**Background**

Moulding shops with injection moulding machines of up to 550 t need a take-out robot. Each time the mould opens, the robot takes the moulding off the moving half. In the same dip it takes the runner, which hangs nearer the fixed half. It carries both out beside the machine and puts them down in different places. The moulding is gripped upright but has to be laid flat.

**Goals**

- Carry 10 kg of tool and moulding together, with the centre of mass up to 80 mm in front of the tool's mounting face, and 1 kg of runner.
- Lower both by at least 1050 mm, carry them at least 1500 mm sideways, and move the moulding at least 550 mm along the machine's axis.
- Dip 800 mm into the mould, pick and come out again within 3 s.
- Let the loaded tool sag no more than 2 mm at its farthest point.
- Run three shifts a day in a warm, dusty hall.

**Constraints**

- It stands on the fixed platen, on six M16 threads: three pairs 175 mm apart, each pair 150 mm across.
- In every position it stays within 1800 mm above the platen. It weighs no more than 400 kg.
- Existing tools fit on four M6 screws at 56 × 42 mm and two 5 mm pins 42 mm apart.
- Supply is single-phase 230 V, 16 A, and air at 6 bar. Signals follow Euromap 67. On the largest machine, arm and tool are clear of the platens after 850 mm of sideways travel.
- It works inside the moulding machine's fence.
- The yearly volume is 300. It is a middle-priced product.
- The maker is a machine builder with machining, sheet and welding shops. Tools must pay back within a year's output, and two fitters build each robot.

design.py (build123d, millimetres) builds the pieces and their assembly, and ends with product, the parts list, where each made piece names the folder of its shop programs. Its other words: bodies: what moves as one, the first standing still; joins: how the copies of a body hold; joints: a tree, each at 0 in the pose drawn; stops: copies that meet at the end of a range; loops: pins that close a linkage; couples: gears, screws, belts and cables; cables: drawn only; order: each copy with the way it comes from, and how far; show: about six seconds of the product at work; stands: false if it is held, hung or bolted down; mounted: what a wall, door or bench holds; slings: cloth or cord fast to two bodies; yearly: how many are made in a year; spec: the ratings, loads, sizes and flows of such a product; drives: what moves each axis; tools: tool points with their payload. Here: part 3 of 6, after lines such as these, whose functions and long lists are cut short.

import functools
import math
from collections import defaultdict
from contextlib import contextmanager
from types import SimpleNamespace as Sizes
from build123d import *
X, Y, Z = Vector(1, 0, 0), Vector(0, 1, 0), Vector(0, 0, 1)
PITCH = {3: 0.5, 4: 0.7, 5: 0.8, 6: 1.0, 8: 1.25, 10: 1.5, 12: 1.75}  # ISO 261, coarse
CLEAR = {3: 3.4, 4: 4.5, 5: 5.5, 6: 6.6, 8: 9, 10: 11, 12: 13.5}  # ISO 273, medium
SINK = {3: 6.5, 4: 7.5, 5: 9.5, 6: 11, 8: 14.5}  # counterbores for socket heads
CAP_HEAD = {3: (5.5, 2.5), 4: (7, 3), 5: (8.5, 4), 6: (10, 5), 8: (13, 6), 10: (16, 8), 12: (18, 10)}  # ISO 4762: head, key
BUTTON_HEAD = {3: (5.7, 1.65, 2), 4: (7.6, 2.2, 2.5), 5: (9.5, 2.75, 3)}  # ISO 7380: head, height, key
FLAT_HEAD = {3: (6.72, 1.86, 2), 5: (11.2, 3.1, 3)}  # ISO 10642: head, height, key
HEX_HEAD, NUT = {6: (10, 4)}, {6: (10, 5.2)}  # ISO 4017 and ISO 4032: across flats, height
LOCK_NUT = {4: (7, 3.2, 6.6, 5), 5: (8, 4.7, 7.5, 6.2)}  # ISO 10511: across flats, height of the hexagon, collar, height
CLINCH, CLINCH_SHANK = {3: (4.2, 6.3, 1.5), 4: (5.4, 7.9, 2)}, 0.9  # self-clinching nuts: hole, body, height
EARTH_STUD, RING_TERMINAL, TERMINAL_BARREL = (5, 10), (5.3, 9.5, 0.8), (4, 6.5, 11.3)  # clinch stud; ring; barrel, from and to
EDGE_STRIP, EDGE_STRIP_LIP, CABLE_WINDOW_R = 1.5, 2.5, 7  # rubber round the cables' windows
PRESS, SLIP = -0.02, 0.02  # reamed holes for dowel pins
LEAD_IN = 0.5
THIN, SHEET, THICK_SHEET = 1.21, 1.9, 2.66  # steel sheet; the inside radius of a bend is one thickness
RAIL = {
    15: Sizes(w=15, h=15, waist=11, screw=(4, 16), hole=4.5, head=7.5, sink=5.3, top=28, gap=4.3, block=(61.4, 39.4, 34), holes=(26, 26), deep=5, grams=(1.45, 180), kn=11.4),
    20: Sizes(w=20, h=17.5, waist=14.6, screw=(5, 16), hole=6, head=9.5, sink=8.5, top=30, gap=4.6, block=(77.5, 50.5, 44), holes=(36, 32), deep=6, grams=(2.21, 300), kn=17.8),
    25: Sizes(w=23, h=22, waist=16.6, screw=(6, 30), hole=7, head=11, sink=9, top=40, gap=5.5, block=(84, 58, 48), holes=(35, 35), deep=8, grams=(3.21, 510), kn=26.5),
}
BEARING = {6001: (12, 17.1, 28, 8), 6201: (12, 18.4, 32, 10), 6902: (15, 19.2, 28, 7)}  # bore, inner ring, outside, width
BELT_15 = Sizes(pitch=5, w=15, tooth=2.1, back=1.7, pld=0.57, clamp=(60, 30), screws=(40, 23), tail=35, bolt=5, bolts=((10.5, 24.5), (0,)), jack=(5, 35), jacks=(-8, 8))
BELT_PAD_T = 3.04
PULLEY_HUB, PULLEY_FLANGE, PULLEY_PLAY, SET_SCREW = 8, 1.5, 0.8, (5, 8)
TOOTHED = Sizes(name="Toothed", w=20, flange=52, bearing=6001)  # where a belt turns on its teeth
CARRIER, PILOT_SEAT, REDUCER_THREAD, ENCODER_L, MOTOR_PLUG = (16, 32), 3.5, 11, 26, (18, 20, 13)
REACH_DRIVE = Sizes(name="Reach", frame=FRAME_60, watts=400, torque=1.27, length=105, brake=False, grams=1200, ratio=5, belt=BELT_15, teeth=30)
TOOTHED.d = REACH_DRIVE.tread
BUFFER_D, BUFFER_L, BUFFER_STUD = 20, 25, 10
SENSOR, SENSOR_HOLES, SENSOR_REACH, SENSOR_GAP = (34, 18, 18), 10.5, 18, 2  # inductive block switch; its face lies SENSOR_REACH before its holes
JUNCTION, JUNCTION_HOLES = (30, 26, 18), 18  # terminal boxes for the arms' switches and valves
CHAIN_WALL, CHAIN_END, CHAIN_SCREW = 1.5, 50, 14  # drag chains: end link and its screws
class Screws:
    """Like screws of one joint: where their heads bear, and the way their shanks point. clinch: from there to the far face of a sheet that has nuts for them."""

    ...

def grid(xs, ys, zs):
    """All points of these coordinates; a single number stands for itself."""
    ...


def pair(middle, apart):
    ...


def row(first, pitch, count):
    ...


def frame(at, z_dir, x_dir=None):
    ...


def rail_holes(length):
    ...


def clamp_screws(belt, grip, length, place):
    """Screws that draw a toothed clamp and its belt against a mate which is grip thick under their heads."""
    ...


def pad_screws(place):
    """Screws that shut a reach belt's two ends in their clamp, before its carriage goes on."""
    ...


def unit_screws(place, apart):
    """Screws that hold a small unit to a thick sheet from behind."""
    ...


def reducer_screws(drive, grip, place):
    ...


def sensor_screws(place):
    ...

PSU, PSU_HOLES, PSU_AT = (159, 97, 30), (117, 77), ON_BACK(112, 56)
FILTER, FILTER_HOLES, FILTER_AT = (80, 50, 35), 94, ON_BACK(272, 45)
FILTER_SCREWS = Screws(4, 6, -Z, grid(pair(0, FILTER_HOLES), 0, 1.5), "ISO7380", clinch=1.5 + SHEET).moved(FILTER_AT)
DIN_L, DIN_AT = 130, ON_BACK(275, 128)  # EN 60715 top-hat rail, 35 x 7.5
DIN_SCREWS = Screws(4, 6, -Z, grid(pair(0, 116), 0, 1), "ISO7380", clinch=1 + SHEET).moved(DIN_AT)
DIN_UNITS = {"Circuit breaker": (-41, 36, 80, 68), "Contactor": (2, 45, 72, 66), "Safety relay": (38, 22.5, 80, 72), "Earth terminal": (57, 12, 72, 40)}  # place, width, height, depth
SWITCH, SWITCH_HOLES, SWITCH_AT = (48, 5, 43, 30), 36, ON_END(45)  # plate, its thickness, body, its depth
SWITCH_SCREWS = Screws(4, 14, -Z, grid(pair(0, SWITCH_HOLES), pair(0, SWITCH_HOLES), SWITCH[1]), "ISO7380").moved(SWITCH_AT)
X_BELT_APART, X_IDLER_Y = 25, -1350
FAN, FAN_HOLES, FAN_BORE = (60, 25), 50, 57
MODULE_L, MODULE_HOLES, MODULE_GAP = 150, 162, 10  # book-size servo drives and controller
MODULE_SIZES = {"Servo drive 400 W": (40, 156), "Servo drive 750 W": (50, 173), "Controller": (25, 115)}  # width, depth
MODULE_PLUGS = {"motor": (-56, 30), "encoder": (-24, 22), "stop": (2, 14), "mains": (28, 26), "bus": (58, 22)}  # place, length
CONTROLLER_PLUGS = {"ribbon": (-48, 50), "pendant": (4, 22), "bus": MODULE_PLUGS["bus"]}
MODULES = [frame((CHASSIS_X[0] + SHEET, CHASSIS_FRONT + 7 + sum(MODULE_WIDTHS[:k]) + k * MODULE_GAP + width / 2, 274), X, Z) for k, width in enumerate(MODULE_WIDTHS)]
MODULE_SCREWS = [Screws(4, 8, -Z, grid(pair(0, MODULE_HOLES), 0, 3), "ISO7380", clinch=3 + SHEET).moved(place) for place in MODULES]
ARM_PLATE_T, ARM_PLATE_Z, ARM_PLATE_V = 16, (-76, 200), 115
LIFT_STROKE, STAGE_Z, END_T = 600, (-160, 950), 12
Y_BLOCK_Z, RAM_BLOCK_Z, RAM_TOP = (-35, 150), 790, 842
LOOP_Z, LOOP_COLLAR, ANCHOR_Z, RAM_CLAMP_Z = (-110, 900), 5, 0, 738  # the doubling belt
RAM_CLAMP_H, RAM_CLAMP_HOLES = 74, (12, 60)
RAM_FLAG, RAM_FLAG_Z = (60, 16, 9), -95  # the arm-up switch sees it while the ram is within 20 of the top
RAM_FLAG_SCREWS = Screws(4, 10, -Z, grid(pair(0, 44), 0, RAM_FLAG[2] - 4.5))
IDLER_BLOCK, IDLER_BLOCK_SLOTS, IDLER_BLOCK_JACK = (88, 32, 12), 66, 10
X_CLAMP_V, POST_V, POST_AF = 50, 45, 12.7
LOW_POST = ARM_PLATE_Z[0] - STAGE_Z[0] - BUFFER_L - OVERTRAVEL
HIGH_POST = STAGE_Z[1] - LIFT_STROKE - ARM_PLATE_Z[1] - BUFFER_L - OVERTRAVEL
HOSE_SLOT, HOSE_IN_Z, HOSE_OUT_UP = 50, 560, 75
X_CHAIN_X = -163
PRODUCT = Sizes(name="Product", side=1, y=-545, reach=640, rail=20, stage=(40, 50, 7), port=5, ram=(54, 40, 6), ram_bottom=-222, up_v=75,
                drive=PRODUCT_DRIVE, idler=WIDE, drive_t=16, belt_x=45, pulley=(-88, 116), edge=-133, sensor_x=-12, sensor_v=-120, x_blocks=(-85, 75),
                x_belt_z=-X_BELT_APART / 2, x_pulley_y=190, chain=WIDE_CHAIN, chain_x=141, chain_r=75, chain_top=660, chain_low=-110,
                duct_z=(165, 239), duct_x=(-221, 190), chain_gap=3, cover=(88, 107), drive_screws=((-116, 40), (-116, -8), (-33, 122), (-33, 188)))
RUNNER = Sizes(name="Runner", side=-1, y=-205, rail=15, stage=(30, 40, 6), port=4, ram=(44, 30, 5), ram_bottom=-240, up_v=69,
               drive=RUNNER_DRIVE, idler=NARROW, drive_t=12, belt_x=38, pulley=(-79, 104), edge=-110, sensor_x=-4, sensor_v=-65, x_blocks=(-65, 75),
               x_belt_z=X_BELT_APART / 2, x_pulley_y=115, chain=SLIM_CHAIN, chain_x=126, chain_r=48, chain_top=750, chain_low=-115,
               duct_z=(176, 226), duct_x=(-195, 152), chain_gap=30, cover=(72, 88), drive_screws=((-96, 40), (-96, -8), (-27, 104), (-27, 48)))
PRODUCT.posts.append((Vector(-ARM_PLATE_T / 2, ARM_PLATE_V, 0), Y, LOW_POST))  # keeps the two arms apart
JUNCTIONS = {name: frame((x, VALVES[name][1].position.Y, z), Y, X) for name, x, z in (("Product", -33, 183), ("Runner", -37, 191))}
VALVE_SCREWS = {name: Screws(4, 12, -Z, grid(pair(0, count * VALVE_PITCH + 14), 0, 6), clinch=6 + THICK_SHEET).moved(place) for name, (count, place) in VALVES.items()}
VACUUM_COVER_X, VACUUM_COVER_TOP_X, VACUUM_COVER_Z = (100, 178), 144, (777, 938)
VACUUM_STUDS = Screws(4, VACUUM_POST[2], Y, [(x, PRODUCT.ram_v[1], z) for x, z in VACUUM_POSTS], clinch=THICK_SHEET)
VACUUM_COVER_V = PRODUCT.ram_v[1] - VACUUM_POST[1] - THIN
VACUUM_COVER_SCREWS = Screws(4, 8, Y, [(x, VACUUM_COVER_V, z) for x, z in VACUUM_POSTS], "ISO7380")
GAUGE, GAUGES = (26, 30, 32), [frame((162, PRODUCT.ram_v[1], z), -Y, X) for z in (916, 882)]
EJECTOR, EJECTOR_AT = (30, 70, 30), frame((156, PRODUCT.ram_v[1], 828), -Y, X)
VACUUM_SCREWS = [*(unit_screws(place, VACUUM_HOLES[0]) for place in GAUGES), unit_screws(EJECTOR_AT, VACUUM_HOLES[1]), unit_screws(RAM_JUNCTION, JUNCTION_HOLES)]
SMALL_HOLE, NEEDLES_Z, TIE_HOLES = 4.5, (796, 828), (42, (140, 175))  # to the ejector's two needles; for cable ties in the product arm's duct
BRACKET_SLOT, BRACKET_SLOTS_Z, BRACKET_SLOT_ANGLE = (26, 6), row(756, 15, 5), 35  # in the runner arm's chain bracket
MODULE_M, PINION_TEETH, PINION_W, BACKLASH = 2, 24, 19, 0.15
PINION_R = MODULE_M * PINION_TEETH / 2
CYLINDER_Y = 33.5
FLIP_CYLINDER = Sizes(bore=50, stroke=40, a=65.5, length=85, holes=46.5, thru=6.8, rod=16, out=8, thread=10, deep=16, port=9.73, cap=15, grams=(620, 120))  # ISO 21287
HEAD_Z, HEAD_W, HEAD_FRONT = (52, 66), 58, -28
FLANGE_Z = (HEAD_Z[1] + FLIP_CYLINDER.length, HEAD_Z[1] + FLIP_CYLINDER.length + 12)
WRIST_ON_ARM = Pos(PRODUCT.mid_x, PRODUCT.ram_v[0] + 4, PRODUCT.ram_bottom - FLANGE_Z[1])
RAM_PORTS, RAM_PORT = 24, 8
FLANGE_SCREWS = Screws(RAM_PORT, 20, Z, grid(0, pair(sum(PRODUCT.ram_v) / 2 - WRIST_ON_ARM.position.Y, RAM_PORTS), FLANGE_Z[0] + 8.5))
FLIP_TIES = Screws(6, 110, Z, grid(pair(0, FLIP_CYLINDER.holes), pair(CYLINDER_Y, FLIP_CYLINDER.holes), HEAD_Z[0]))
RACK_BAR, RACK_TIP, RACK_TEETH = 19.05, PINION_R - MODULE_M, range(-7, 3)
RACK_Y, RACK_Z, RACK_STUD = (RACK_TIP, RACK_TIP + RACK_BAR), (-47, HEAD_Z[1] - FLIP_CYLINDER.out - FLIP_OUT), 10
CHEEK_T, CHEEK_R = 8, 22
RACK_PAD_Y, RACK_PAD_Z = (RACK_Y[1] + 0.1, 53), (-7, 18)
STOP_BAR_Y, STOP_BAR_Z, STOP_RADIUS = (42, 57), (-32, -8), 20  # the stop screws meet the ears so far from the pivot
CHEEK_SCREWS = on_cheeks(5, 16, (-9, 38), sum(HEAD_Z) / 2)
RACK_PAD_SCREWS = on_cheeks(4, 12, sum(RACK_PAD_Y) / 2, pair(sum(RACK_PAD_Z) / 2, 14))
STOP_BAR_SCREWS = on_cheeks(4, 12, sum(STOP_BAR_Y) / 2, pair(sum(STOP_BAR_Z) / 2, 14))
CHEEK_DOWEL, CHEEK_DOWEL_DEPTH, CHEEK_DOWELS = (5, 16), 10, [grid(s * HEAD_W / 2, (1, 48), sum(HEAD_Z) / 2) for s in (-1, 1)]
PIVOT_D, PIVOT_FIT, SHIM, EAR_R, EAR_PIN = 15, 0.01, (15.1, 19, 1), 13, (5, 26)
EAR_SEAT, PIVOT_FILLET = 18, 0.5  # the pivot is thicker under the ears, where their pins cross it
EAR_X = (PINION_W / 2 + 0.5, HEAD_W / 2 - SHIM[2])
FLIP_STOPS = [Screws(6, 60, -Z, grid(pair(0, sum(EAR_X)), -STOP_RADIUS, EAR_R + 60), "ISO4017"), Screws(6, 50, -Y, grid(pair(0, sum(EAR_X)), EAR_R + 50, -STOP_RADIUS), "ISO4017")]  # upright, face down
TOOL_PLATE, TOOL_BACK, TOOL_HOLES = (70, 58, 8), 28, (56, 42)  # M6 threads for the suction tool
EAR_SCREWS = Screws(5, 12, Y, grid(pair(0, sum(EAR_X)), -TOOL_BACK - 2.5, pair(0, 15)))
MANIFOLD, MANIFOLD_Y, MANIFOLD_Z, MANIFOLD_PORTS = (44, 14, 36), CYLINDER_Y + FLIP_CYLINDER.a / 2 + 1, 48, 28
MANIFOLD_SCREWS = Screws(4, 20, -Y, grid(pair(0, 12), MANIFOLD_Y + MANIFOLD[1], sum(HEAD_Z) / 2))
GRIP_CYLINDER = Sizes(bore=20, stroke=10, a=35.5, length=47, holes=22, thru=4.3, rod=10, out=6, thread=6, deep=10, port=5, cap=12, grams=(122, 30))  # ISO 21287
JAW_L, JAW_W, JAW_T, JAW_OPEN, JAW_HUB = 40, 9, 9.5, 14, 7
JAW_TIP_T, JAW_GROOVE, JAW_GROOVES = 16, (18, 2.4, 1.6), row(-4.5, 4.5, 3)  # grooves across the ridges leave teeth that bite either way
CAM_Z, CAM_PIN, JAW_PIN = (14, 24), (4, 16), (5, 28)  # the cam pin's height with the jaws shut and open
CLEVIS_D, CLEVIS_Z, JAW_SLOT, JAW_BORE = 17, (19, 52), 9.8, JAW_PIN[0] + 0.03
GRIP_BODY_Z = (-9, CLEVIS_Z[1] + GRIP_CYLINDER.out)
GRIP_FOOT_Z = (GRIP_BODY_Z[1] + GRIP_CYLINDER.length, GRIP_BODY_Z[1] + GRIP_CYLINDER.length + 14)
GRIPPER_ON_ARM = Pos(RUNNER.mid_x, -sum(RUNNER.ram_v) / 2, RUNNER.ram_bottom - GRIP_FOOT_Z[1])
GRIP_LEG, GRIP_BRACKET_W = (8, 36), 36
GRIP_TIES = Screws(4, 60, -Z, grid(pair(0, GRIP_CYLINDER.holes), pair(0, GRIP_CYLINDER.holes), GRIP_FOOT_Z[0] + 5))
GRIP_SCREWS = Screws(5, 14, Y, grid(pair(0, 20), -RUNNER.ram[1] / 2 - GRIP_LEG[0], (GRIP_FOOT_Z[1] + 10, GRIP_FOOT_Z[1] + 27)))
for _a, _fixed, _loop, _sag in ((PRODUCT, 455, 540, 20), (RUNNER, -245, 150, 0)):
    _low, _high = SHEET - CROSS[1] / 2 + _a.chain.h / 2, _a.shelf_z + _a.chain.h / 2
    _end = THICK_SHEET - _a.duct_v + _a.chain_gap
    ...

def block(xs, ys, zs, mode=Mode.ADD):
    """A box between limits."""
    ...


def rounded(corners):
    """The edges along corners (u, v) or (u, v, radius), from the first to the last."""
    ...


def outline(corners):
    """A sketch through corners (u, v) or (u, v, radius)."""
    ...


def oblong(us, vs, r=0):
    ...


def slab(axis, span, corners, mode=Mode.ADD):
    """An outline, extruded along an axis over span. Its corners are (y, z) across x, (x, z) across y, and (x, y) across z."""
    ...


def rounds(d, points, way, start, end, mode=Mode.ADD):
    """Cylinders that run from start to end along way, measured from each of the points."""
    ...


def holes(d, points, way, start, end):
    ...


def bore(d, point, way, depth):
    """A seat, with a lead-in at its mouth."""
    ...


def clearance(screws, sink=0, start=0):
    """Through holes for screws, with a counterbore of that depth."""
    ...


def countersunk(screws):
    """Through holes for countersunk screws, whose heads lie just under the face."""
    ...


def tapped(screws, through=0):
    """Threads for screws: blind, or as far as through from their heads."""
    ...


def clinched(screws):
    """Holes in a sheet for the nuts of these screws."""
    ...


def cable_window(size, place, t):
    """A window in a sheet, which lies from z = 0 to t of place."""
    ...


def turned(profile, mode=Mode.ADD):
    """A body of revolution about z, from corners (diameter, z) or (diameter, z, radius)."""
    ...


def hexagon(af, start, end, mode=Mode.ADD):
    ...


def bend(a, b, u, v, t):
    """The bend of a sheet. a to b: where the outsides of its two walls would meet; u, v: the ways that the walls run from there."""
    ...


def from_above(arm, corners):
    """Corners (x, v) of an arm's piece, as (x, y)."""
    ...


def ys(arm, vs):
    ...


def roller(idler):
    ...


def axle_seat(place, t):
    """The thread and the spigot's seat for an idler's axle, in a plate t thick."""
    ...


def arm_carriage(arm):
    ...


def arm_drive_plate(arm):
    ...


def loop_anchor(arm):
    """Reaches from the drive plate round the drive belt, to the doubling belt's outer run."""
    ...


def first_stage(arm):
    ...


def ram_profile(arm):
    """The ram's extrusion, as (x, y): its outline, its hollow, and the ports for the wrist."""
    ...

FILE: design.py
def ram(arm):
    outside, hollow, ports = ram_profile(arm)
    zs, screws = (arm.ram_bottom, RAM_TOP), arm.ram_block_screws
    with BuildPart() as part:
        slab("z", zs, outside)
        slab("z", zs, hollow, Mode.SUBTRACT)
        clearance(screws)
        holes(SINK[screws.d], screws.seats, -screws.way, arm.ram[1] - arm.ram[2] - arm.ram_seat, arm.ram[1])  # the screws go in through the far wall
        for z in (arm.ram_bottom + HOSE_OUT_UP, HOSE_IN_Z)[:1 + (arm is PRODUCT)]:  # the runner's hoses go in at the top
            slab("x", (arm.ram_x[1] - arm.ram[2], arm.ram_x[1]), oblong(pair(arm.side * sum(arm.ram_v) / 2, arm.ram[1] - 2 * arm.ram[2] - 2), pair(z, HOSE_SLOT), 5), Mode.SUBTRACT)
        for screws in (arm.ram_clamp_screws, RAM_FLAG_SCREWS.moved(arm.ram_flag)):
            tapped(screws, through=screws.length + 1)
        tapped(arm.bracket_screws, through=THICK_SHEET + arm.ram[2] + 1)
        if ports:
            holes(round(RAM_PORT - PITCH[RAM_PORT], 1), [(x, y, 0) for x, y in ports], Z, *zs)
            tapped(FLANGE_SCREWS.moved(WRIST_ON_ARM))
        else:
            tapped(GRIP_SCREWS.moved(GRIPPER_ON_ARM), through=GRIP_SCREWS.length + 1)
    return part.part


def make_ram_flag():
    with BuildPart() as flag:
        slab("z", (0, RAM_FLAG[2]), oblong(pair(0, RAM_FLAG[0]), pair(0, RAM_FLAG[1]), 2))
        clearance(RAM_FLAG_SCREWS, sink=RAM_FLAG[2])
    return flag.part


def stage_end(arm):
    """Takes the pull of the jack screws, and meets a buffer with its ear. The lower one carries the ram's catch."""
    left, right, post, rear = arm.stage_x[0] - 4, arm.stage_x[1] + IDLER_BLOCK[2] + 2, -ARM_PLATE_T / 2, arm.ram_v[0] - 2
    with BuildPart() as plate:
        slab("z", (0, END_T), from_above(arm, [(left, arm.belt_v - 4, 3), (arm.belt_x + 16, arm.belt_v - 4, 3), (right, -arm.face_v, 3), (right, arm.face_v, 3), (arm.mid_x + 10, rear, 6), (arm.ram_x[0] - 4, rear, 8),
                                               (post + 8, POST_V + 11, 6), (post - 11, POST_V + 11, 8), (post - 11, POST_V - 12, 8), (left, -8, 6)]))
        for screws in (arm.end_screws[1], arm.belt_jacks[1], arm.idler_jacks[1]):
            clearance(screws.moved(Pos(0, 0, -STAGE_Z[1])))
        clearance(arm.catch_screw.moved(Pos(0, 0, END_T - STAGE_Z[0])))
    return plate.part


def make_idler_block():
    """Carries an idler of a doubling belt, and slides on its slots; a jack screw pulls at +x, on either side."""
    length, width, t = IDLER_BLOCK
    with BuildPart() as part:
        slab("z", (0, t), oblong(pair(0, length), pair(0, width), 2))
        for x in pair(0, IDLER_BLOCK_SLOTS):
            slab("z", (0, t), oblong(pair(x, CLEAR[5] + 5), pair(0, CLEAR[5]), 2.7), Mode.SUBTRACT)
        axle_seat(Pos(0, 0, t), t)
        tapped(Screws(5, 14, -X, grid(length / 2, pair(0, 2 * IDLER_BLOCK_JACK), t / 2)))
    return part.part


def ram_clamp(arm):
    """Ties the ram to the doubling belt's inner run."""
    right, rear = arm.loop_x + BELT_15.clamp[1] / 2 + 4, (sum(arm.ram_v) + RAM_CLAMP_HOLES[0]) / 2 + 7
    leg, step = arm.ram_x[1] + 20, arm.ram_v[0] - 6
    with BuildPart() as clamp:
        slab("z", pair(RAM_CLAMP_Z, RAM_CLAMP_H), from_above(arm, [(arm.ram_x[1], REACH_DRIVE.back_r), (right, REACH_DRIVE.back_r), (right, step, 2), (leg, step, 6.5), (leg, rear, 2), (arm.ram_x[1], rear)]))
        clearance(arm.loop_screws[1], sink=60)
        clearance(arm.ram_clamp_screws, sink=30)
    return clamp.part


def chain_bracket(arm):
    left, (inner, outer), low = arm.ram_x[0] + 2, pair(arm.chain_x, arm.chain.w + 4), arm.chain_top - CHAIN_END
    corners = [(left, 738, 3), (inner - 10, 738, 6), (inner, low, 3), (outer, low, 3), (outer, 822, 3), (outer - 45, 864, 3), (left, 864, 3)]
    if arm is PRODUCT:
        corners = [(left, 686, 3), (inner - 14, 686, 6), (inner, low, 3), (outer, low, 3), (outer, 934, 3), (inner + 30, 934, 3), (inner - 4, 800, 10), (left, 766, 3)]
    with BuildPart() as bracket:
        slab("y", ys(arm, (arm.ram_v[1], arm.ram_v[1] + THICK_SHEET)), corners)
        clearance(arm.bracket_screws)
        clinched(arm.lift_chain.screws(1, THICK_SHEET))
        if arm is PRODUCT:
            clinched(VACUUM_STUDS)
            for screws in VACUUM_SCREWS:
                clearance(screws)
        else:
            with BuildSketch(Plane.XZ.offset(arm.ram_v[1])):
                with Locations(*((arm.chain_x - 2, z) for z in BRACKET_SLOTS_Z)):
                    SlotOverall(*BRACKET_SLOT, rotation=-BRACKET_SLOT_ANGLE)
            extrude(amount=THICK_SHEET, mode=Mode.SUBTRACT)
    return bracket.part


def duct_nuts(arm):
    return arm.reach_chain.screws(1, THICK_SHEET), arm.lift_chain.screws(0, THICK_SHEET), VALVE_SCREWS[arm.name]


def cable_duct(arm):
    """Leads the cables from the crosswise chain, which lies on its shelf, to the hanging chain, which is screwed to its tab."""
    t, (left, right), (low, top), s = THICK_SHEET, arm.duct_x, arm.duct_z, arm.side
    wall, shelf, tab = (arm.duct_v - t, arm.duct_v), pair(X_CHAIN_X, arm.chain.w + 8), arm.chain_x - arm.chain.w / 2 - 6
    with BuildPart() as duct:
        if arm is PRODUCT:
            roof = (left + 38, right - 46)
            slab("y", ys(arm, wall), [(left, low), (tab, low, 3), (tab, 70, 3), (right, 70, 3), (right, 207, 3), (roof[1], top - 2 * t), (roof[0], top - 2 * t), (left, 211, 3)])
            bend((roof[0], wall[0], top), (roof[1], wall[0], top), Y, -Z, t)
            block(roof, (wall[0] + 2 * t, wall[0] + 42), (top - t, top))
            holes(SMALL_HOLE, grid(pair(arm.chain_x, TIE_HOLES[0]), wall[0], TIE_HOLES[1]), Y, 0, t)
        else:
            slab("y", ys(arm, wall), [(left, low), (tab, low, 3), (tab, 70, 3), (right, 70, 3), (right, low + 6, 3), (44, low + 6, 6), (14, top, 6), (left, top, 6)])
        bend((shelf[0], s * wall[1], low - 2 * t), (shelf[1], s * wall[1], low - 2 * t), -s * Y, Z, t)
        block(shelf, ys(arm, (wall[1] - 2 * t, wall[0] - arm.chain_gap - CHAIN_END)), (low - 2 * t, low - t))
        cable_window(arm.window, arm.window_at, t)
        clearance(arm.duct_screws)
        clearance(unit_screws(JUNCTIONS[arm.name], JUNCTION_HOLES))
        for screws in duct_nuts(arm):
            clinched(screws)
    return duct.part


def drive_cover(arm):
    """The blue cover over an arm's drive pulley: a front, a bevel and a side, and a lid."""
    t, s, (knee, side), front, zs = THIN, arm.side, arm.cover, arm.cover_v, (ARM_PLATE_Z[0] + (-6 if arm is PRODUCT else 4), arm.step_z + 3)
    bevel, back, rear = Vector(1, s, 0).normalized(), 2 * THIN * math.tan(math.pi / 8), min(arm.duct_v - THICK_SHEET, arm.anchor_v[0]) - 2
    first, second = Vector(knee, s * front, 0), Vector(side, s * (front + side - knee), 0)
    walls = (zs[0], zs[1] - 2 * t)
    with BuildPart() as cover:
        block((0, knee - back), ys(arm, (front, front + t)), walls)
        bend(first + Z * walls[0], first + Z * walls[1], -X, bevel, t)
        with Locations(frame(first, Z, bevel)):
            block((back, (second - first).length - back), (0, s * t), walls)
        bend(second + Z * walls[0], second + Z * walls[1], -bevel, s * Y, t)
        block((side - t, side), (second.Y + s * back, s * rear), walls)
        bend((0, s * front, zs[1]), (knee - 4, s * front, zs[1]), s * Y, -Z, t)
        block((0, knee - 4), ys(arm, (front + 2 * t, min(rear, arm.idler_v - 27))), (zs[1] - t, zs[1]))
        clearance(arm.cover_screws)
    return cover.part


def stop_post(length):
    with BuildPart() as post:
        hexagon(POST_AF, 0, length)
        tapped(Screws(6, BUFFER_STUD, Z, [(0, 0, 0)]))
        tapped(Screws(6, BUFFER_STUD, -Z, [(0, 0, length)]))
    return post.part


def make_short_post():
    return stop_post(LOW_POST)


def make_long_post():
    return stop_post(HIGH_POST)


def make_belt_pad():
    with BuildPart() as pad:
        slab("z", (BELT_15.back, BELT_15.back + BELT_PAD_T), oblong(pair(0, BELT_15.clamp[0]), pair(0, BELT_15.clamp[1]), 1))
        clearance(clamp_screws(BELT_15, 4, 10, Pos()))
        countersunk(pad_screws(Pos()))
    return pad.part


def make_vacuum_cover():
    t, (left, right), (low, top), v, rear = THIN, VACUUM_COVER_X, VACUUM_COVER_Z, VACUUM_COVER_V, PRODUCT.ram_v[1] + THICK_SHEET
    with BuildPart() as cover:
        slab("y", (v, v + t), [(left, low, 2), (right - 2 * t, low), (right - 2 * t, top - 2 * t), (VACUUM_COVER_TOP_X, top - 2 * t), (left + 22, top - 42, 10)])
        bend((right, v, low), (right, v, top - 2 * t - 0.5), -X, Y, t)
        block((right - t, right), (v + 2 * t, rear), (low, top - 2 * t - 0.5))
        bend((VACUUM_COVER_TOP_X, v, top), (right - 2 * t - 0.5, v, top), -Z, Y, t)
        block((VACUUM_COVER_TOP_X, right - 2 * t - 0.5), (v + 2 * t, rear), (top - t, top))
        for place in GAUGES:
            slab("x", (right - t, right), oblong(pair(place.position.Y - GAUGE[2] / 2, 22), pair(place.position.Z, 22), 2), Mode.SUBTRACT)
        holes(SMALL_HOLE, grid(right, EJECTOR_AT.position.Y - EJECTOR[2] / 2, NEEDLES_Z), -X, 0, t)
        clearance(VACUUM_COVER_SCREWS)
    return cover.part


def make_product_carriage():
    return arm_carriage(PRODUCT)


def make_product_drive_plate():
    return arm_drive_plate(PRODUCT)


def make_product_loop_anchor():
    return loop_anchor(PRODUCT)


def make_product_stage():
    return first_stage(PRODUCT)


def make_product_ram():
    return ram(PRODUCT)


def make_product_stage_end():
    return stage_end(PRODUCT)


def make_product_ram_clamp():
    return ram_clamp(PRODUCT)


def make_product_chain_bracket():
    return chain_bracket(PRODUCT)


def make_product_cable_duct():
    return cable_duct(PRODUCT)


def make_product_drive_cover():
    return drive_cover(PRODUCT)


def make_runner_carriage():
    return arm_carriage(RUNNER)


def make_runner_drive_plate():
    return arm_drive_plate(RUNNER)


def make_runner_loop_anchor():
    return loop_anchor(RUNNER)


def make_runner_stage():
    return first_stage(RUNNER)


def make_runner_ram():
    return ram(RUNNER)


def make_runner_stage_end():
    return stage_end(RUNNER)


def make_runner_ram_clamp():
    return ram_clamp(RUNNER)


def make_runner_chain_bracket():
    return chain_bracket(RUNNER)


def make_runner_cable_duct():
    return cable_duct(RUNNER)


def make_runner_drive_cover():
    return drive_cover(RUNNER)


# ================================================================ wrist
def make_wrist_flange():
    with BuildPart() as flange:
        slab("z", FLANGE_Z, oblong(pair(0, FLIP_CYLINDER.a + 2), (-7, CYLINDER_Y + FLIP_CYLINDER.a / 2), 4))
        clearance(FLANGE_SCREWS, sink=10)
        tapped(FLIP_TIES, through=FLANGE_Z[1] - HEAD_Z[0])
    return flange.part


def make_wrist_head():
    with BuildPart() as head:
        slab("z", HEAD_Z, oblong(pair(0, HEAD_W), (HEAD_FRONT, MANIFOLD_Y), 1))
        slab("z", HEAD_Z, oblong(pair(0, PINION_W + 4), (RACK_Y[0] - 2, RACK_Y[1] + 2), 3.5), Mode.SUBTRACT)
        clearance(FLIP_TIES)
        for screws, dowels in zip(CHEEK_SCREWS, CHEEK_DOWELS):
            tapped(screws)
            holes(CHEEK_DOWEL[0] + PRESS, dowels, screws.way, 0, CHEEK_DOWEL_DEPTH)
            holes(CHEEK_DOWEL[0] - 0.3, dowels, screws.way, 0, CHEEK_DOWEL_DEPTH + 2)
        tapped(FLIP_STOPS[0], through=FLIP_STOPS[0].length)
        tapped(MANIFOLD_SCREWS)
    return head.part


def wrist_cheek(side):
    (_, _, seat, width), top, heel = BEARING[6902], HEAD_Z[1] - 1, STOP_BAR_Z[0] - 2
    with BuildPart() as cheek:
        slab("x", (side * HEAD_W / 2, side * (HEAD_W / 2 + CHEEK_T)), [(-CHEEK_R, -CHEEK_R, CHEEK_R - 0.1), (STOP_BAR_Y[0] - 11, -CHEEK_R, 6), (STOP_BAR_Y[0] - 2, heel, 3), (STOP_BAR_Y[1] + 2, heel, 4),
                                                                       (MANIFOLD_Y - 1, top, 2), (6 - CHEEK_R, top, 2), (-CHEEK_R, 22, 20)])
        bore(seat - PIVOT_FIT, side * X * HEAD_W / 2, side * X, width)
        holes(seat - 4, [(0, 0, 0)], side * X, HEAD_W / 2, HEAD_W / 2 + CHEEK_T)
        holes(CHEEK_DOWEL[0] + SLIP, CHEEK_DOWELS[side > 0], side * X, 0, CHEEK_T)
        for screws in (CHEEK_SCREWS, RACK_PAD_SCREWS, STOP_BAR_SCREWS):
            clearance(screws[side > 0], sink=CHEEK_T)
    return cheek.part


def make_left_cheek():
    return wrist_cheek(-1)


def make_right_cheek():
    return wrist_cheek(1)


def pinion_outline():
    """Involute teeth of 20 degrees about z, with a gap on +x."""
    base, root, tip = PINION_R * math.cos(math.radians(20)), PINION_R - 1.25 * MODULE_M, PINION_R + MODULE_M
    involute = lambda r: math.tan(math.acos(min(base / r, 1))) - math.acos(min(base / r, 1))
    half = lambda r: (math.pi * MODULE_M / 2 - BACKLASH) / (2 * PINION_R) + involute(PINION_R) - involute(r)
    at = lambda r, angle: Vector(r * math.cos(angle), r * math.sin(angle))
    radii, edges, step = [base + (tip - base) * k / 4 for k in range(5)], [], 2 * math.pi / PINION_TEETH
    for k in range(PINION_TEETH):
        a = (k + 0.5) * step
        up, down = [at(r, a - half(r)) for r in radii], [at(r, a + half(r)) for r in radii[::-1]]
        edges += [Edge.make_line(at(root, a - half(base)), up[0]), Edge.make_spline(up), Edge.make_three_point_arc(up[-1], at(tip, a), down[0]), Edge.make_spline(down),
                  Edge.make_line(down[-1], at(root, a + half(base))), Edge.make_three_point_arc(at(root, a + half(base)), at(root, a + step / 2), at(root, a + step - half(base)))]
    return Face(Wire(edges))


PIVOT_STEP, PIVOT_END = EAR_X[1] - PIVOT_FILLET, HEAD_W / 2 + BEARING[6902][3] + 0.5


def make_wrist_pinion():
    """Pinion and pivot in one, about z."""
    d, side = PIVOT_D + PIVOT_FIT, PINION_W / 2
    half = [(d - 2 * LEAD_IN, PIVOT_END), (d, PIVOT_END - LEAD_IN), (d, PIVOT_STEP, PIVOT_FILLET), (EAR_SEAT - 2 * LEAD_IN, PIVOT_STEP), (EAR_SEAT, PIVOT_STEP - LEAD_IN),
            (EAR_SEAT, side, PIVOT_FILLET), (PINION_R, side)]
    with BuildPart() as pinion:
        turned([(0, -PIVOT_END), *((dia, -z, *radius) for dia, z, *radius in half), *half[::-1], (0, PIVOT_END)])
        extrude(pinion_outline(), amount=side, both=True)
        holes(EAR_PIN[0] + PRESS, grid(0, 0, pair(0, sum(EAR_X))), Y, -d, d)
    return pinion.part


def make_wrist_rack():
    pitch, slope = math.pi * MODULE_M, math.tan(math.radians(20))
    half = lambda y: pitch / 4 + BACKLASH / 2 + (PINION_R - y) * slope
    tip, root = RACK_Y[0], PINION_R + 1.25 * MODULE_M
    with BuildPart() as rack:
        block(pair(0, RACK_BAR), RACK_Y, RACK_Z)
        for z in ((k - 0.5) * pitch for k in RACK_TEETH):
            slab("x", pair(0, RACK_BAR), [(tip, z - half(tip)), (root, z - half(root), 0.6), (root, z + half(root), 0.6), (tip, z + half(tip))], Mode.SUBTRACT)
        tapped(Screws(FLIP_CYLINDER.thread, RACK_STUD, -Z, [(0, CYLINDER_Y, RACK_Z[1])]))
    return rack.part


def make_rack_pad():
    with BuildPart() as pad:
        slab("y", RACK_PAD_Y, oblong(pair(0, HEAD_W), RACK_PAD_Z, 1))
        for screws in RACK_PAD_SCREWS:
            tapped(screws)
    return pad.part


def make_stop_bar():
    with BuildPart() as bar:
        slab("y", STOP_BAR_Y, oblong(pair(0, HEAD_W), STOP_BAR_Z, 1))
        tapped(FLIP_STOPS[1], through=FLIP_STOPS[1].length)
        for screws in STOP_BAR_SCREWS:
            tapped(screws)
    return bar.part


def make_tool_ear():
    middle = sum(EAR_X) / 2
    with BuildPart() as ear:
        slab("x", pair(0, EAR_X[1] - EAR_X[0]), [(-TOOL_BACK, -EAR_R), (EAR_R, -EAR_R, EAR_R - 0.1), (EAR_R, EAR_R, EAR_R - 0.1), (-TOOL_BACK, EAR_R)])
        holes(EAR_SEAT + SLIP, [(0, 0, 0)], X, -middle, middle)
        holes(EAR_PIN[0] + PRESS, [(0, 0, 0)], Z, -EAR_R, EAR_R)
        tapped(Screws(EAR_SCREWS.d, EAR_SCREWS.length, Y, [p - X * middle for p in EAR_SCREWS.seats[2:]]))
    return ear.part


def make_tool_plate():
    face = -TOOL_BACK - TOOL_PLATE[2]
    with BuildPart() as plate:
        slab("y", (face, -TOOL_BACK), oblong(pair(0, TOOL_PLATE[0]), pair(0, TOOL_PLATE[1]), 4))
        clearance(EAR_SCREWS, sink=TOOL_PLATE[2])
        holes(6, grid(pair(0, TOOL_HOLES[0]), face, pair(0, TOOL_HOLES[1])), Y, 0, TOOL_PLATE[2])
        holes(5 + SLIP, grid(0, face, pair(0, TOOL_HOLES[1])), Y, 0, TOOL_PLATE[2])  # for the pins that locate the tool
    return plate.part


def manifold_ports(end):
    return Screws(5, 4, -end * Z, grid(pair(0, MANIFOLD_PORTS), MANIFOLD_Y + MANIFOLD[1] / 2, MANIFOLD_Z + end * MANIFOLD[2] / 2))


def make_air_manifold():
    with BuildPart() as manifold:
        slab("y", (MANIFOLD_Y, MANIFOLD_Y + MANIFOLD[1]), oblong(pair(0, MANIFOLD[0]), pair(MANIFOLD_Z, MANIFOLD[2]), 1))
        holes(5 - PITCH[5], manifold_ports(1).seats, -Z, 0, MANIFOLD[2])
        for end in (-1, 1):
            tapped(manifold_ports(end))
        clearance(MANIFOLD_SCREWS)
    return manifold.part


# ================================================================ runner gripper
def make_gripper_bracket():
    (low, top), face = GRIP_FOOT_Z, -RUNNER.ram[1] / 2
    with BuildPart() as bracket:
        slab("x", pair(0, GRIP_BRACKET_W), [(face - GRIP_LEG[0], low), (GRIP_CYLINDER.a / 2, low), (GRIP_CYLINDER.a / 2, top), (face, top), (face, top + GRIP_LEG[1]), (face - GRIP_LEG[0], top + GRIP_LEG[1])])
        holes(6.6, [(0, face + 2.3, top + 2.3)], X, *pair(0, GRIP_BRACKET_W))  # relief for the ram's edge
        clearance(GRIP_TIES, sink=top - low)
        clearance(GRIP_SCREWS)
    return bracket.part


def make_gripper_body():
    a = GRIP_CYLINDER.a
    with BuildPart() as body:
        block(pair(0, a), pair(0, a), GRIP_BODY_Z)
        slab("x", pair(0, a), oblong(pair(0, JAW_SLOT), (GRIP_BODY_Z[0] - 10, CAM_Z[1] + 10), 4.8), Mode.SUBTRACT)
        holes(CLEVIS_D + 0.5, [(0, 0, 0)], Z, CLEVIS_Z[0] - GRIP_CYLINDER.stroke - 1, GRIP_BODY_Z[1])
        holes(JAW_PIN[0] + PRESS, [(0, 0, 0)], Y, -a / 2, a / 2)
        holes(CAM_PIN[0] + 0.5, [(0, 0, CAM_Z[1])], Y, -a / 2, a / 2)  # the cam pin goes in here
        tapped(GRIP_TIES)
    return body.part

def make_gripper_clevis():
    with BuildPart() as clevis:
        rounds(CLEVIS_D, [(0, 0, 0)], Z, *CLEVIS_Z)
        block(pair(0, CLEVIS_D), pair(0, JAW_SLOT), (CLEVIS_Z[0], CAM_Z[1] + 17), Mode.SUBTRACT)
        holes(CAM_PIN[0] + PRESS, [(0, 0, CAM_Z[1])], Y, -CLEVIS_D / 2, CLEVIS_D / 2)
        holes(GRIP_CYLINDER.thread, [(0, 0, 0)], Z, CAM_Z[1] + 17, CLEVIS_Z[1])
    return clevis.part


CAM_SLOT = (Vector(0, 0, CAM_Z[0]), Vector(CAM_Z[1] * math.sin(math.radians(JAW_OPEN)), 0, CAM_Z[1] * math.cos(math.radians(JAW_OPEN))))


def make_gripper_jaw(bore=JAW_BORE):
    """Drawn shut, with its gripping face on x = 0. Above its wide tip it is thin, so that two cross like pliers in the body's slot."""
    near, far = CAM_SLOT
    teeth = [(depth, z) for k in range(4) for depth, z in ((0.2, -JAW_L + 2 + 4 * k), (1.2, -JAW_L + 4 + 4 * k))]
    with BuildPart() as jaw:
        slab("y", pair(0, JAW_TIP_T), [(0.2, -JAW_L), (JAW_W - 4, -JAW_L, 1), (JAW_W, -JAW_L + 14, 10), (JAW_W - 1, 4, 10), (far.X + 7.5, far.Z + 1.5, 5), (far.X - 1.5, far.Z + 7.5, 5),
                                   (-JAW_HUB, near.Z, 8), (-JAW_HUB, -JAW_HUB + 1, 5), (0.2, -JAW_HUB - 2, 2), (0.2, -JAW_L + 18), *teeth[::-1]])
        for span in ((-JAW_TIP_T, 0.05), (JAW_T / 2, JAW_TIP_T)):
            block(pair(0, 40), span, (-JAW_HUB - 5, far.Z + 10), Mode.SUBTRACT)
        for y in JAW_GROOVES:
            slab("x", (0, JAW_GROOVE[2]), oblong(pair(y, JAW_GROOVE[1]), (-JAW_L - 2, JAW_GROOVE[0] - JAW_L), JAW_GROOVE[1] / 2 - 0.01), Mode.SUBTRACT)
        holes(bore, [(0, 0, 0)], Y, 0, JAW_T)
        with BuildSketch(Plane.XZ):
            with Locations(((near.X + far.X) / 2, (near.Z + far.Z) / 2)):
                SlotCenterToCenter((far - near).length + 1, CAM_PIN[0] + 0.1, rotation=math.degrees(math.atan2(far.Z - near.Z, far.X - near.X)))
        extrude(amount=JAW_T, both=True, mode=Mode.SUBTRACT)
    return jaw.part


# ================================================================ bought parts
def make_screw(head, d, length):
    tip = 0.6 * PITCH[d]
    shank = [(0, -length), (d - 2 * tip, -length), (d, tip - length)]
    with BuildPart() as screw:
        if head == "ISO4762":
            dia, key = CAP_HEAD[d]
            turned(shank + [(d, 0), (dia, 0), (dia, 0.9 * d), (dia - 0.2 * d, d), (0, d)])
            hexagon(key, 0.45 * d, d, Mode.SUBTRACT)
        elif head == "ISO7380":
            dia, top, key = BUTTON_HEAD[d]
            turned(shank + [(d, 0), (dia, 0), (dia, 0.15 * top), (0.8 * dia, 0.68 * top, 0.3 * dia), (0.42 * dia, top), (0, top)])
            hexagon(key, 0.45 * top, top, Mode.SUBTRACT)
        elif head == "ISO10642":
            dia, height, key = FLAT_HEAD[d]
            turned(shank + [(d, -height), (dia, 0), (0, 0)])
            hexagon(key, -0.6 * height, 0, Mode.SUBTRACT)
        else:
            turned(shank + [(d, 0), (0, 0)])
            hexagon(HEX_HEAD[d][0], 0, HEX_HEAD[d][1])
    return screw.part


def make_nut(d):
    af, height = NUT[d]
    with BuildPart() as nut:
        hexagon(af, 0, height)
        holes(d, [(0, 0, 0)], Z, 0, height)
    return nut.part


def make_set_screw(d, length):
    tip = min(0.6 * PITCH[d] + 0.12, 0.6)
    with BuildPart() as screw:
        turned([(0, -length), (d - 2 * tip, -length), (d, tip - length), (d, 0), (0, 0)])
        hexagon(d / 2, -0.39 * length, 0, Mode.SUBTRACT)
    return screw.part


def make_lock_nut(d):
    af, steel, collar, height = LOCK_NUT[d]
    with BuildPart() as nut:
        hexagon(af, 0, steel)
        turned([(0, steel), (collar, steel), (0.85 * collar, height), (0, height)])
        holes(d, [(0, 0, 0)], Z, 0, height)
    return nut.part


def make_clinch_nut(d):
    shank, body, height = CLINCH[d]
    with BuildPart() as nut:
        turned([(d, -CLINCH_SHANK), (shank, -CLINCH_SHANK), (shank, 0), (body, 0), (body, height), (d, height)])
    return nut.part


def make_earth_stud():
    d, length = EARTH_STUD
    with BuildPart() as stud:
        turned([(0, 0), (d, 0), (d, length - 0.6), (d - 1.2, length), (0, length)])
    return stud.part


def make_ring_terminal():
    (hole, d, t), (barrel, start, end) = RING_TERMINAL, TERMINAL_BARREL
    with BuildPart() as terminal:
        rounds(d, [(0, 0, 0)], Z, 0, t)
        block((0, start + 0.6), pair(0, 0.85 * barrel), (0, t))
        rounds(barrel, [(0, 0, barrel / 2 + 0.1)], X, start, end)
        holes(barrel - 2 * t, [(0, 0, barrel / 2 + 0.1)], X, start, end)
        holes(hole, [(0, 0, 0)], Z, 0, t)
    return terminal.part


def make_edge_strip(size, t):
    """As it lies round a window, in a sheet from z = 0 to t."""
    window = lambda by: oblong(pair(0, size[0] + 2 * by), pair(0, size[1] + 2 * by), CABLE_WINDOW_R + by)
    with BuildPart() as strip:
        slab("z", (0, t), window(0))
        for span in ((-EDGE_STRIP, 0), (t, t + EDGE_STRIP)):
            slab("z", span, window(EDGE_STRIP_LIP))
        slab("z", (-EDGE_STRIP, t + EDGE_STRIP), window(-EDGE_STRIP), Mode.SUBTRACT)
    return strip.part


def make_ring(inside, outside, height):
    with BuildPart() as ring:
        turned([(inside, 0), (outside, 0), (outside, height), (inside, height)])
    return ring.part


def make_dowel(d, length):
    with BuildPart() as dowel:
        turned([(0, 0), (0.8 * d, 0), (d, 0.1 * d), (d, length - 0.1 * d), (0.8 * d, length), (0, length)])
    return dowel.part


# A bearing's balls, cage and seals are drawn as part of its outer ring
def make_inner_ring(number):
    bore_d, ring, _, width = BEARING[number]
    return make_ring(bore_d, ring, width)


def make_outer_ring(number):
    _, ring, d, width = BEARING[number]
    with BuildPart() as part:
        turned([(ring + 0.1, 0), (d - 0.6, 0), (d, 0.3), (d, width - 0.3), (d - 0.6, width), (ring + 0.1, width)])
    return part.part


def rail_section(rail, play=0):
    w, n, h = rail.w / 2 + play, rail.waist / 2 + play, rail.h
    half = [(w, -play), (w, 0.45 * h), (n, 0.58 * h), (n, 0.68 * h), (w, 0.8 * h), (w, 0.95 * h + play), (w - 0.05 * h, h + play)]
    return half + [(-y, z) for y, z in half[::-1]]


def make_rail(size, length):
    rail = RAIL[size]
    with BuildPart() as part:
        slab("x", (0, length), rail_section(rail))
        holes(rail.hole, grid(rail_holes(length), 0, 0), Z, 0, rail.h)
        holes(rail.head, grid(rail_holes(length), 0, 0), Z, rail.h - rail.sink, rail.h)
    return part.part


def block_holes(size):
    rail = RAIL[size]
    return grid(pair(0, rail.holes[0]), pair(0, rail.holes[1]), rail.top)


def make_guide_block(size):
    rail = RAIL[size]
    length, steel, width = rail.block
    with BuildPart() as part:
        block(pair(0, steel), pair(0, width), (rail.gap, rail.top))
        slab("x", pair(0, length), oblong(pair(0, width - 1.2), (rail.gap, rail.top - 1.2), 1.5))
        slab("x", pair(0, length), rail_section(rail, 0.15), Mode.SUBTRACT)
        holes(rail.screw[0], block_holes(size), -Z, 0, rail.deep)
    return part.part


def belt_teeth(belt, start, end, phase, land, inward):
    """Corners of the toothed side of a straight run along x; one tooth lies half a pitch from phase."""
    low, high, p = min(start, end), max(start, end), belt.pitch
    middles = [phase + (k + 0.5) * p for k in range(math.ceil((low - phase) / p), math.floor((high - phase) / p))]
    corners = [(x + dx * p, land + inward * depth) for x in middles for dx, depth in ((-0.3, 0), (-0.17, belt.tooth), (0.17, belt.tooth), (0.3, 0))]
    return [(start, land), *(corners if start < end else corners[::-1]), (end, land)]


def make_open_belt(belt, clamps):
    """From one clamp at x = 0 to another; its land lies on y = 0 and its teeth point to -y."""
    start, end = -belt.clamp[0] / 2, clamps[1] - clamps[0] + belt.clamp[0] / 2
    with BuildPart() as part:
        slab("z", pair(0, belt.w), [*belt_teeth(belt, start, end, 0, 0, -1), (end, belt.back), (start, belt.back)])
    return part.part


def make_belt_bight(drive, idler, rise):
    """Where an open belt leaves its run, at x = -rise, and passes between the idlers and round the pulley."""
    belt, r, near, far = drive.belt, idler.d / 2, drive.land_r, drive.back_r
    side = lambda y, top, bend_r, x: [(x, -far - r - 1), (x, -y, bend_r), (top, -y, top - 0.01), (top, y, top - 0.01), (x, y, bend_r), (x, far + r + 1)]
    with BuildPart() as part:
        slab("z", pair(0, belt.w), side(far, far, r, -rise) + side(near, near, r + belt.back, -rise - belt.back)[::-1])
        block((-rise - 5, -rise + 0.3), pair(0, 300), pair(0, belt.w), Mode.SUBTRACT)
    return part.part


def belt_loop(apart, phases):
    """A loop round two toothed wheels at x = 0 and apart, teeth inward."""
    # a cut length whose ends meet in a clamp, drawn endless and without the teeth that lie in the wheels
    belt, land, back, free = BELT_15, REACH_DRIVE.land_r, REACH_DRIVE.back_r, 12
    turn = lambda x, y: [(x, y, land - 0.01), (x, -y, land - 0.01)]
    inside = outline([*belt_teeth(belt, free, apart - free, phases[0], -land, 1), *turn(apart + land, -land), *belt_teeth(belt, apart - free, free, phases[1], land, -1), *turn(-land, land)])
    outside = outline(oblong((-back, apart + back), pair(0, 2 * back), back - 0.01))
    with BuildPart() as part:
        extrude(Pos(0, 0, -belt.w / 2) * Face(outside.outer_wire(), [inside.outer_wire()]), amount=belt.w, dir=Z, clean=False)
    return part.part


def make_reach_belt(arm):
    clamp = arm.y + arm.side * X_CLAMP_V - X_IDLER_Y
    return belt_loop(arm.x_pulley_y - X_IDLER_Y, (clamp, clamp))


def make_doubling_belt():
    return belt_loop(LOOP_Z[1] - LOOP_Z[0], (RAM_CLAMP_Z - LOOP_Z[0], ANCHOR_Z - LOOP_Z[0]))


def pulley_hub(drive):
    return drive.frame.shaft[0] + 2 * SET_SCREW[1]


def pulley_grooves(drive, start, end):
    with BuildSketch(Plane.XY.offset(start)) as grooves:
        with PolarLocations(drive.tread / 2, drive.teeth):
            SlotOverall(2 * drive.belt.tooth, 0.62 * drive.belt.pitch)
    extrude(grooves.sketch, amount=end - start, dir=Z, mode=Mode.SUBTRACT)


def make_toothed_roller():
    with BuildPart() as part:
        add(roller(TOOTHED))
        pulley_grooves(REACH_DRIVE, PULLEY_FLANGE, TOOTHED.w - PULLEY_FLANGE)
    return part.part


def make_pulley(drive):
    belt, (shaft, _), key = drive.belt, drive.frame.shaft, drive.frame.key[0]
    face = PULLEY_HUB + PULLEY_FLANGE, PULLEY_HUB + PULLEY_FLANGE + belt.w + PULLEY_PLAY
    tread, flange, top = drive.tread, 2 * drive.back_r + 2, face[1] + PULLEY_FLANGE
    with BuildPart() as pulley:
        turned([(shaft, 0), (pulley_hub(drive), 0), (pulley_hub(drive), PULLEY_HUB), (flange, PULLEY_HUB), (flange, face[0]), (tread, face[0]), (tread, face[1]), (flange, face[1]), (flange, top), (shaft, top)])
        pulley_grooves(drive, *face)
        block((0, shaft / 2 + 0.47 * key), pair(0, key), (0, top), Mode.SUBTRACT)
        holes(SET_SCREW[0], [(0, 0, PULLEY_HUB / 2)], Y, 0, pulley_hub(drive))
    return pulley.part


def key_seat(size):
    return Pos(size.shaft[0] / 2 - 0.6 * size.key[0], 0, size.shaft[1] - 3 - size.key[1] / 2)


def key_outline(size):
    return oblong(pair(0, size.key[0]), pair(0, size.key[1]), size.key[0] / 2 - 0.01)


def make_key(size):
    with BuildPart() as key:
        slab("x", (0, size.key[0]), key_outline(size))
    return key.part


# A gear motor stands on its reducer's face, z = 0, with its shaft along +z. Its gears, bearings, windings, brake and encoder are drawn as plain solids
def make_reducer(drive):
    size, rear = drive.frame, -drive.frame.gear - drive.frame.adapter
    with BuildPart() as case:
        turned([(0, -size.gear), (size.a, -size.gear), (size.a, -1), (size.a - 2, 0), (size.pilot, 0), (size.pilot, 2.5), (size.pilot - 1, 3), (0, 3)])
        slab("z", (rear, -size.gear), oblong(pair(0, size.a), pair(0, size.a), 7))
        holes(size.a - 14, [(0, 0, 0)], -Z, CARRIER[0] - 0.1, CARRIER[1] + 0.1)
        holes(size.shaft[0] + 0.1, [(0, 0, 0)], Z, rear, 3)
        holes(size.screw, reducer_screws(drive, 0, Pos()).seats, -Z, 0, REDUCER_THREAD)
    return case.part


def make_output_shaft(drive):
    size = drive.frame
    d, length = size.shaft
    with BuildPart() as shaft:
        turned([(0, -CARRIER[0] - 3), (d + 1, -CARRIER[0] - 3), (d + 1, -CARRIER[1]), (size.a - 15, -CARRIER[1]), (size.a - 15, -CARRIER[0]), (d, -CARRIER[0]), (d, length - 0.5), (d - 1, length), (0, length)])
        seat = key_seat(size).position
        slab("x", (seat.X, d), [(y, seat.Z + z, r) for y, z, r in key_outline(size)], Mode.SUBTRACT)
    return shaft.part


def motor_z(drive):
    front = -drive.frame.gear - drive.frame.adapter
    return front - drive.length, front


def motor_plugs(drive):
    """The tops of the power and encoder sockets."""
    return [Vector(drive.frame.a / 2 + MOTOR_PLUG[2], 0, motor_z(drive)[0] + z) for z in (ENCODER_L + 18, ENCODER_L / 2)]


def make_motor(drive):
    a, (rear, front) = drive.frame.a, motor_z(drive)
    c, waist = a / 2, a / 2 - 0.17 * a
    with BuildPart() as case:
        slab("z", (front - 8, front), oblong(pair(0, a), pair(0, a), 7))
        slab("z", (rear + ENCODER_L, front - 8), [(sx * u, sy * v, 3) for sx, sy, order in ((1, 1, 1), (-1, 1, -1), (-1, -1, 1), (1, -1, -1)) for u, v in ((c, waist), (waist, c))[::order]])
        turned([(0, rear), (a - 5, rear, 5), (a - 5, rear + ENCODER_L), (0, rear + ENCODER_L)])
        for top in motor_plugs(drive):
            slab("x", (a / 2 - 6, top.X), oblong(pair(0, MOTOR_PLUG[0]), pair(top.Z, MOTOR_PLUG[1]), 2))
        holes(a / 2 + 1, [(0, 0, 0)], Z, rear + ENCODER_L + 11.9, front - 13.9)
        holes(drive.frame.shaft[0] + 0.1, [(0, 0, 0)], Z, rear + ENCODER_L, front)
    return case.part


def make_rotor(drive):
    a, d, (rear, front) = drive.frame.a, drive.frame.shaft[0], motor_z(drive)
    low, high, sun = rear + ENCODER_L + 12, front - 14, -CARRIER[0] - 3.5
    with BuildPart() as rotor:
        turned([(0, low - 11), (d, low - 11), (d, low), (a / 2, low), (a / 2, high), (d, high), (d, sun), (0, sun)])
    return rotor.part


def make_drag_chain(chain):
    size, path = chain.size, rounded(chain.corners)

    def band(half):
        sides = []
        for hand in (half, -half):
            at = lambda edge, t: edge @ t + (edge % t).cross(Z) * hand
            edges = [Edge.make_line(at(e, 0), at(e, 1)) if e.geom_type == GeomType.LINE else Edge.make_three_point_arc(at(e, 0), at(e, 0.5), at(e, 1)) for e in path]
            sides.append(edges)
        ends = [Edge.make_line(sides[0][k] @ t, sides[1][k] @ t) for k, t in ((0, 0), (-1, 1))]
        return Face(Wire(sides[0] + sides[1] + ends))

    line = Wire(path)
    joints = [s / line.length for s in row((line.length % size.pitch) / 2 + size.pitch, size.pitch, int(line.length // size.pitch) - 1)]
    links = [frame(line @ t, Z, line % t) for t in joints]
    with BuildPart() as part:
        extrude(band(size.h / 2), amount=size.w / 2, both=True)
        extrude(band(size.h / 2 - CHAIN_WALL), amount=size.w / 2 - CHAIN_WALL, both=True, mode=Mode.SUBTRACT)
        with Locations(*links):
            Box(0.5 * size.pitch, size.h + 8, 0.62 * size.w, mode=Mode.SUBTRACT)  # between the crossbars
            Cylinder(size.h / 8, size.w, mode=Mode.SUBTRACT)  # the pivots
        for end in (0, 1):
            screws = chain.screws(end).moved(chain.place.inverse())
            clearance(screws)
            holes(9, screws.seats, -screws.way, 0, size.h)
    return part.part


def make_buffer(d, length):
    with BuildPart() as buffer:
        turned([(0, -BUFFER_STUD), (6, -BUFFER_STUD), (6, 0), (d, 0), (d, length, 2), (0, length)])
    return buffer.part


def make_proximity_switch():
    with BuildPart() as switch:
        slab("x", (SENSOR_REACH - SENSOR[0], SENSOR_REACH), oblong(pair(0, SENSOR[1]), (0, SENSOR[2]), 0.8))
        clearance(sensor_screws(Pos()), sink=SENSOR[2])
    return switch.part


def make_fan():
    a, t = FAN
    with BuildPart() as fan:
        slab("z", (0, t), oblong(pair(0, a), pair(0, a), 4))
        holes(FAN_BORE, [(0, 0, 0)], Z, 0, t)
        holes(4.3, grid(pair(0, FAN_HOLES), pair(0, FAN_HOLES), 0), Z, 0, t)
        rounds(26, [(0, 0, 0)], Z, 1, t)
        with Locations(Pos(0, 0, t - 1)):
            with PolarLocations(a / 3, 4):
                Box(a / 3 - 1, 3, 2)
        with Locations(Pos(0, 0, t / 2 - 1)):
            with PolarLocations(a / 3 - 0.5, 7):
                Box(15, 12, 1, rotation=(40, 0, 0))
    return fan.part


def module_plugs(name):
    return CONTROLLER_PLUGS if name == "Controller" else MODULE_PLUGS


def make_module(name):
    """A book-size servo drive or controller: heat sink at the back, terminals in front."""
    length, (width, depth) = MODULE_L, MODULE_SIZES[name]
    with BuildPart() as module:
        block(pair(0, MODULE_HOLES + 12), pair(0, width), (0, 3))
        slab("z", (3, depth), oblong(pair(0, length), pair(0, width), 2))
        with Locations((0, width / 2 - 5, 40)):
            with GridLocations(10, 1, 14, 1):
                Box(6, 10, 64, mode=Mode.SUBTRACT)
        for x, size in module_plugs(name).values():
            block(pair(x, size), pair(0, 16), (depth, depth + 10))
        clearance(MODULE_SCREWS[0].moved(MODULES[0].inverse()))
    return module.part


def make_power_supply():
    length, width, height = PSU
    with BuildPart() as supply:
        block(pair(0, length), pair(0, width), (0, height))
        block((-length / 2, 14 - length / 2), pair(0, width - 4), (16, height), Mode.SUBTRACT)  # terminals
        with Locations((6, 0, height)):
            with GridLocations(9, 28, 14, 3):
                Box(4, 22, 2, mode=Mode.SUBTRACT)
        holes(3, grid(pair(0, PSU_HOLES[0]), pair(0, PSU_HOLES[1]), 0), Z, 0, 3)
    return supply.part


def make_mains_filter():
    with BuildPart() as part:
        slab("z", (0, 1.5), oblong(pair(0, FILTER_HOLES + 12), pair(0, 24), 5))
        slab("z", (0, FILTER[2]), oblong(pair(0, FILTER[0]), pair(0, FILTER[1]), 3))
        clearance(FILTER_SCREWS.moved(FILTER_AT.inverse()))
    return part.part


def make_din_rail():
    half = [(12.5, 1), (12.5, 7.5), (17.5, 7.5), (17.5, 6.5), (13.5, 6.5), (13.5, 0)]
    with BuildPart() as rail:
        slab("x", pair(0, DIN_L), half + [(-y, z) for y, z in half[::-1]])
        clearance(DIN_SCREWS.moved(DIN_AT.inverse()))
    return rail.part


def make_din_unit(name):
    _, width, height, depth = DIN_UNITS[name]
    half = [(17.5, 7.5), (17.5, 6.5), (16.8, 6.5), (18.5, 3), (height / 2, 3), (height / 2, 0.7 * depth), (22.5, 0.7 * depth), (22.5, depth)]
    with BuildPart() as unit:
        slab("x", pair(0, width), half + [(-y, z) for y, z in half[::-1]])
    return unit.part


def make_main_switch():
    _, _, a, depth = SWITCH
    with BuildPart() as switch:
        slab("z", (-SHEET - depth, -SHEET), oblong(pair(0, a), pair(0, a), 2))
        holes(4, grid(pair(0, SWITCH_HOLES), pair(0, SWITCH_HOLES), -SHEET), -Z, 0, 9)
        holes(6.1, [(0, 0, -SHEET)], -Z, 0, 12)
    return switch.part


def make_switch_handle():
    a, t, _, _ = SWITCH
    with BuildPart() as handle:
        slab("z", (0, t), oblong(pair(0, a), pair(0, a), 2))
        turned([(0, -12), (6, -12), (6, t), (30, t), (28, t + 7, 1), (0, t + 7)])
        slab("z", (t + 7, t + 20), oblong(pair(0, 9), pair(0, 27), 4))
        clearance(SWITCH_SCREWS.moved(SWITCH_AT.inverse()))
    return handle.part
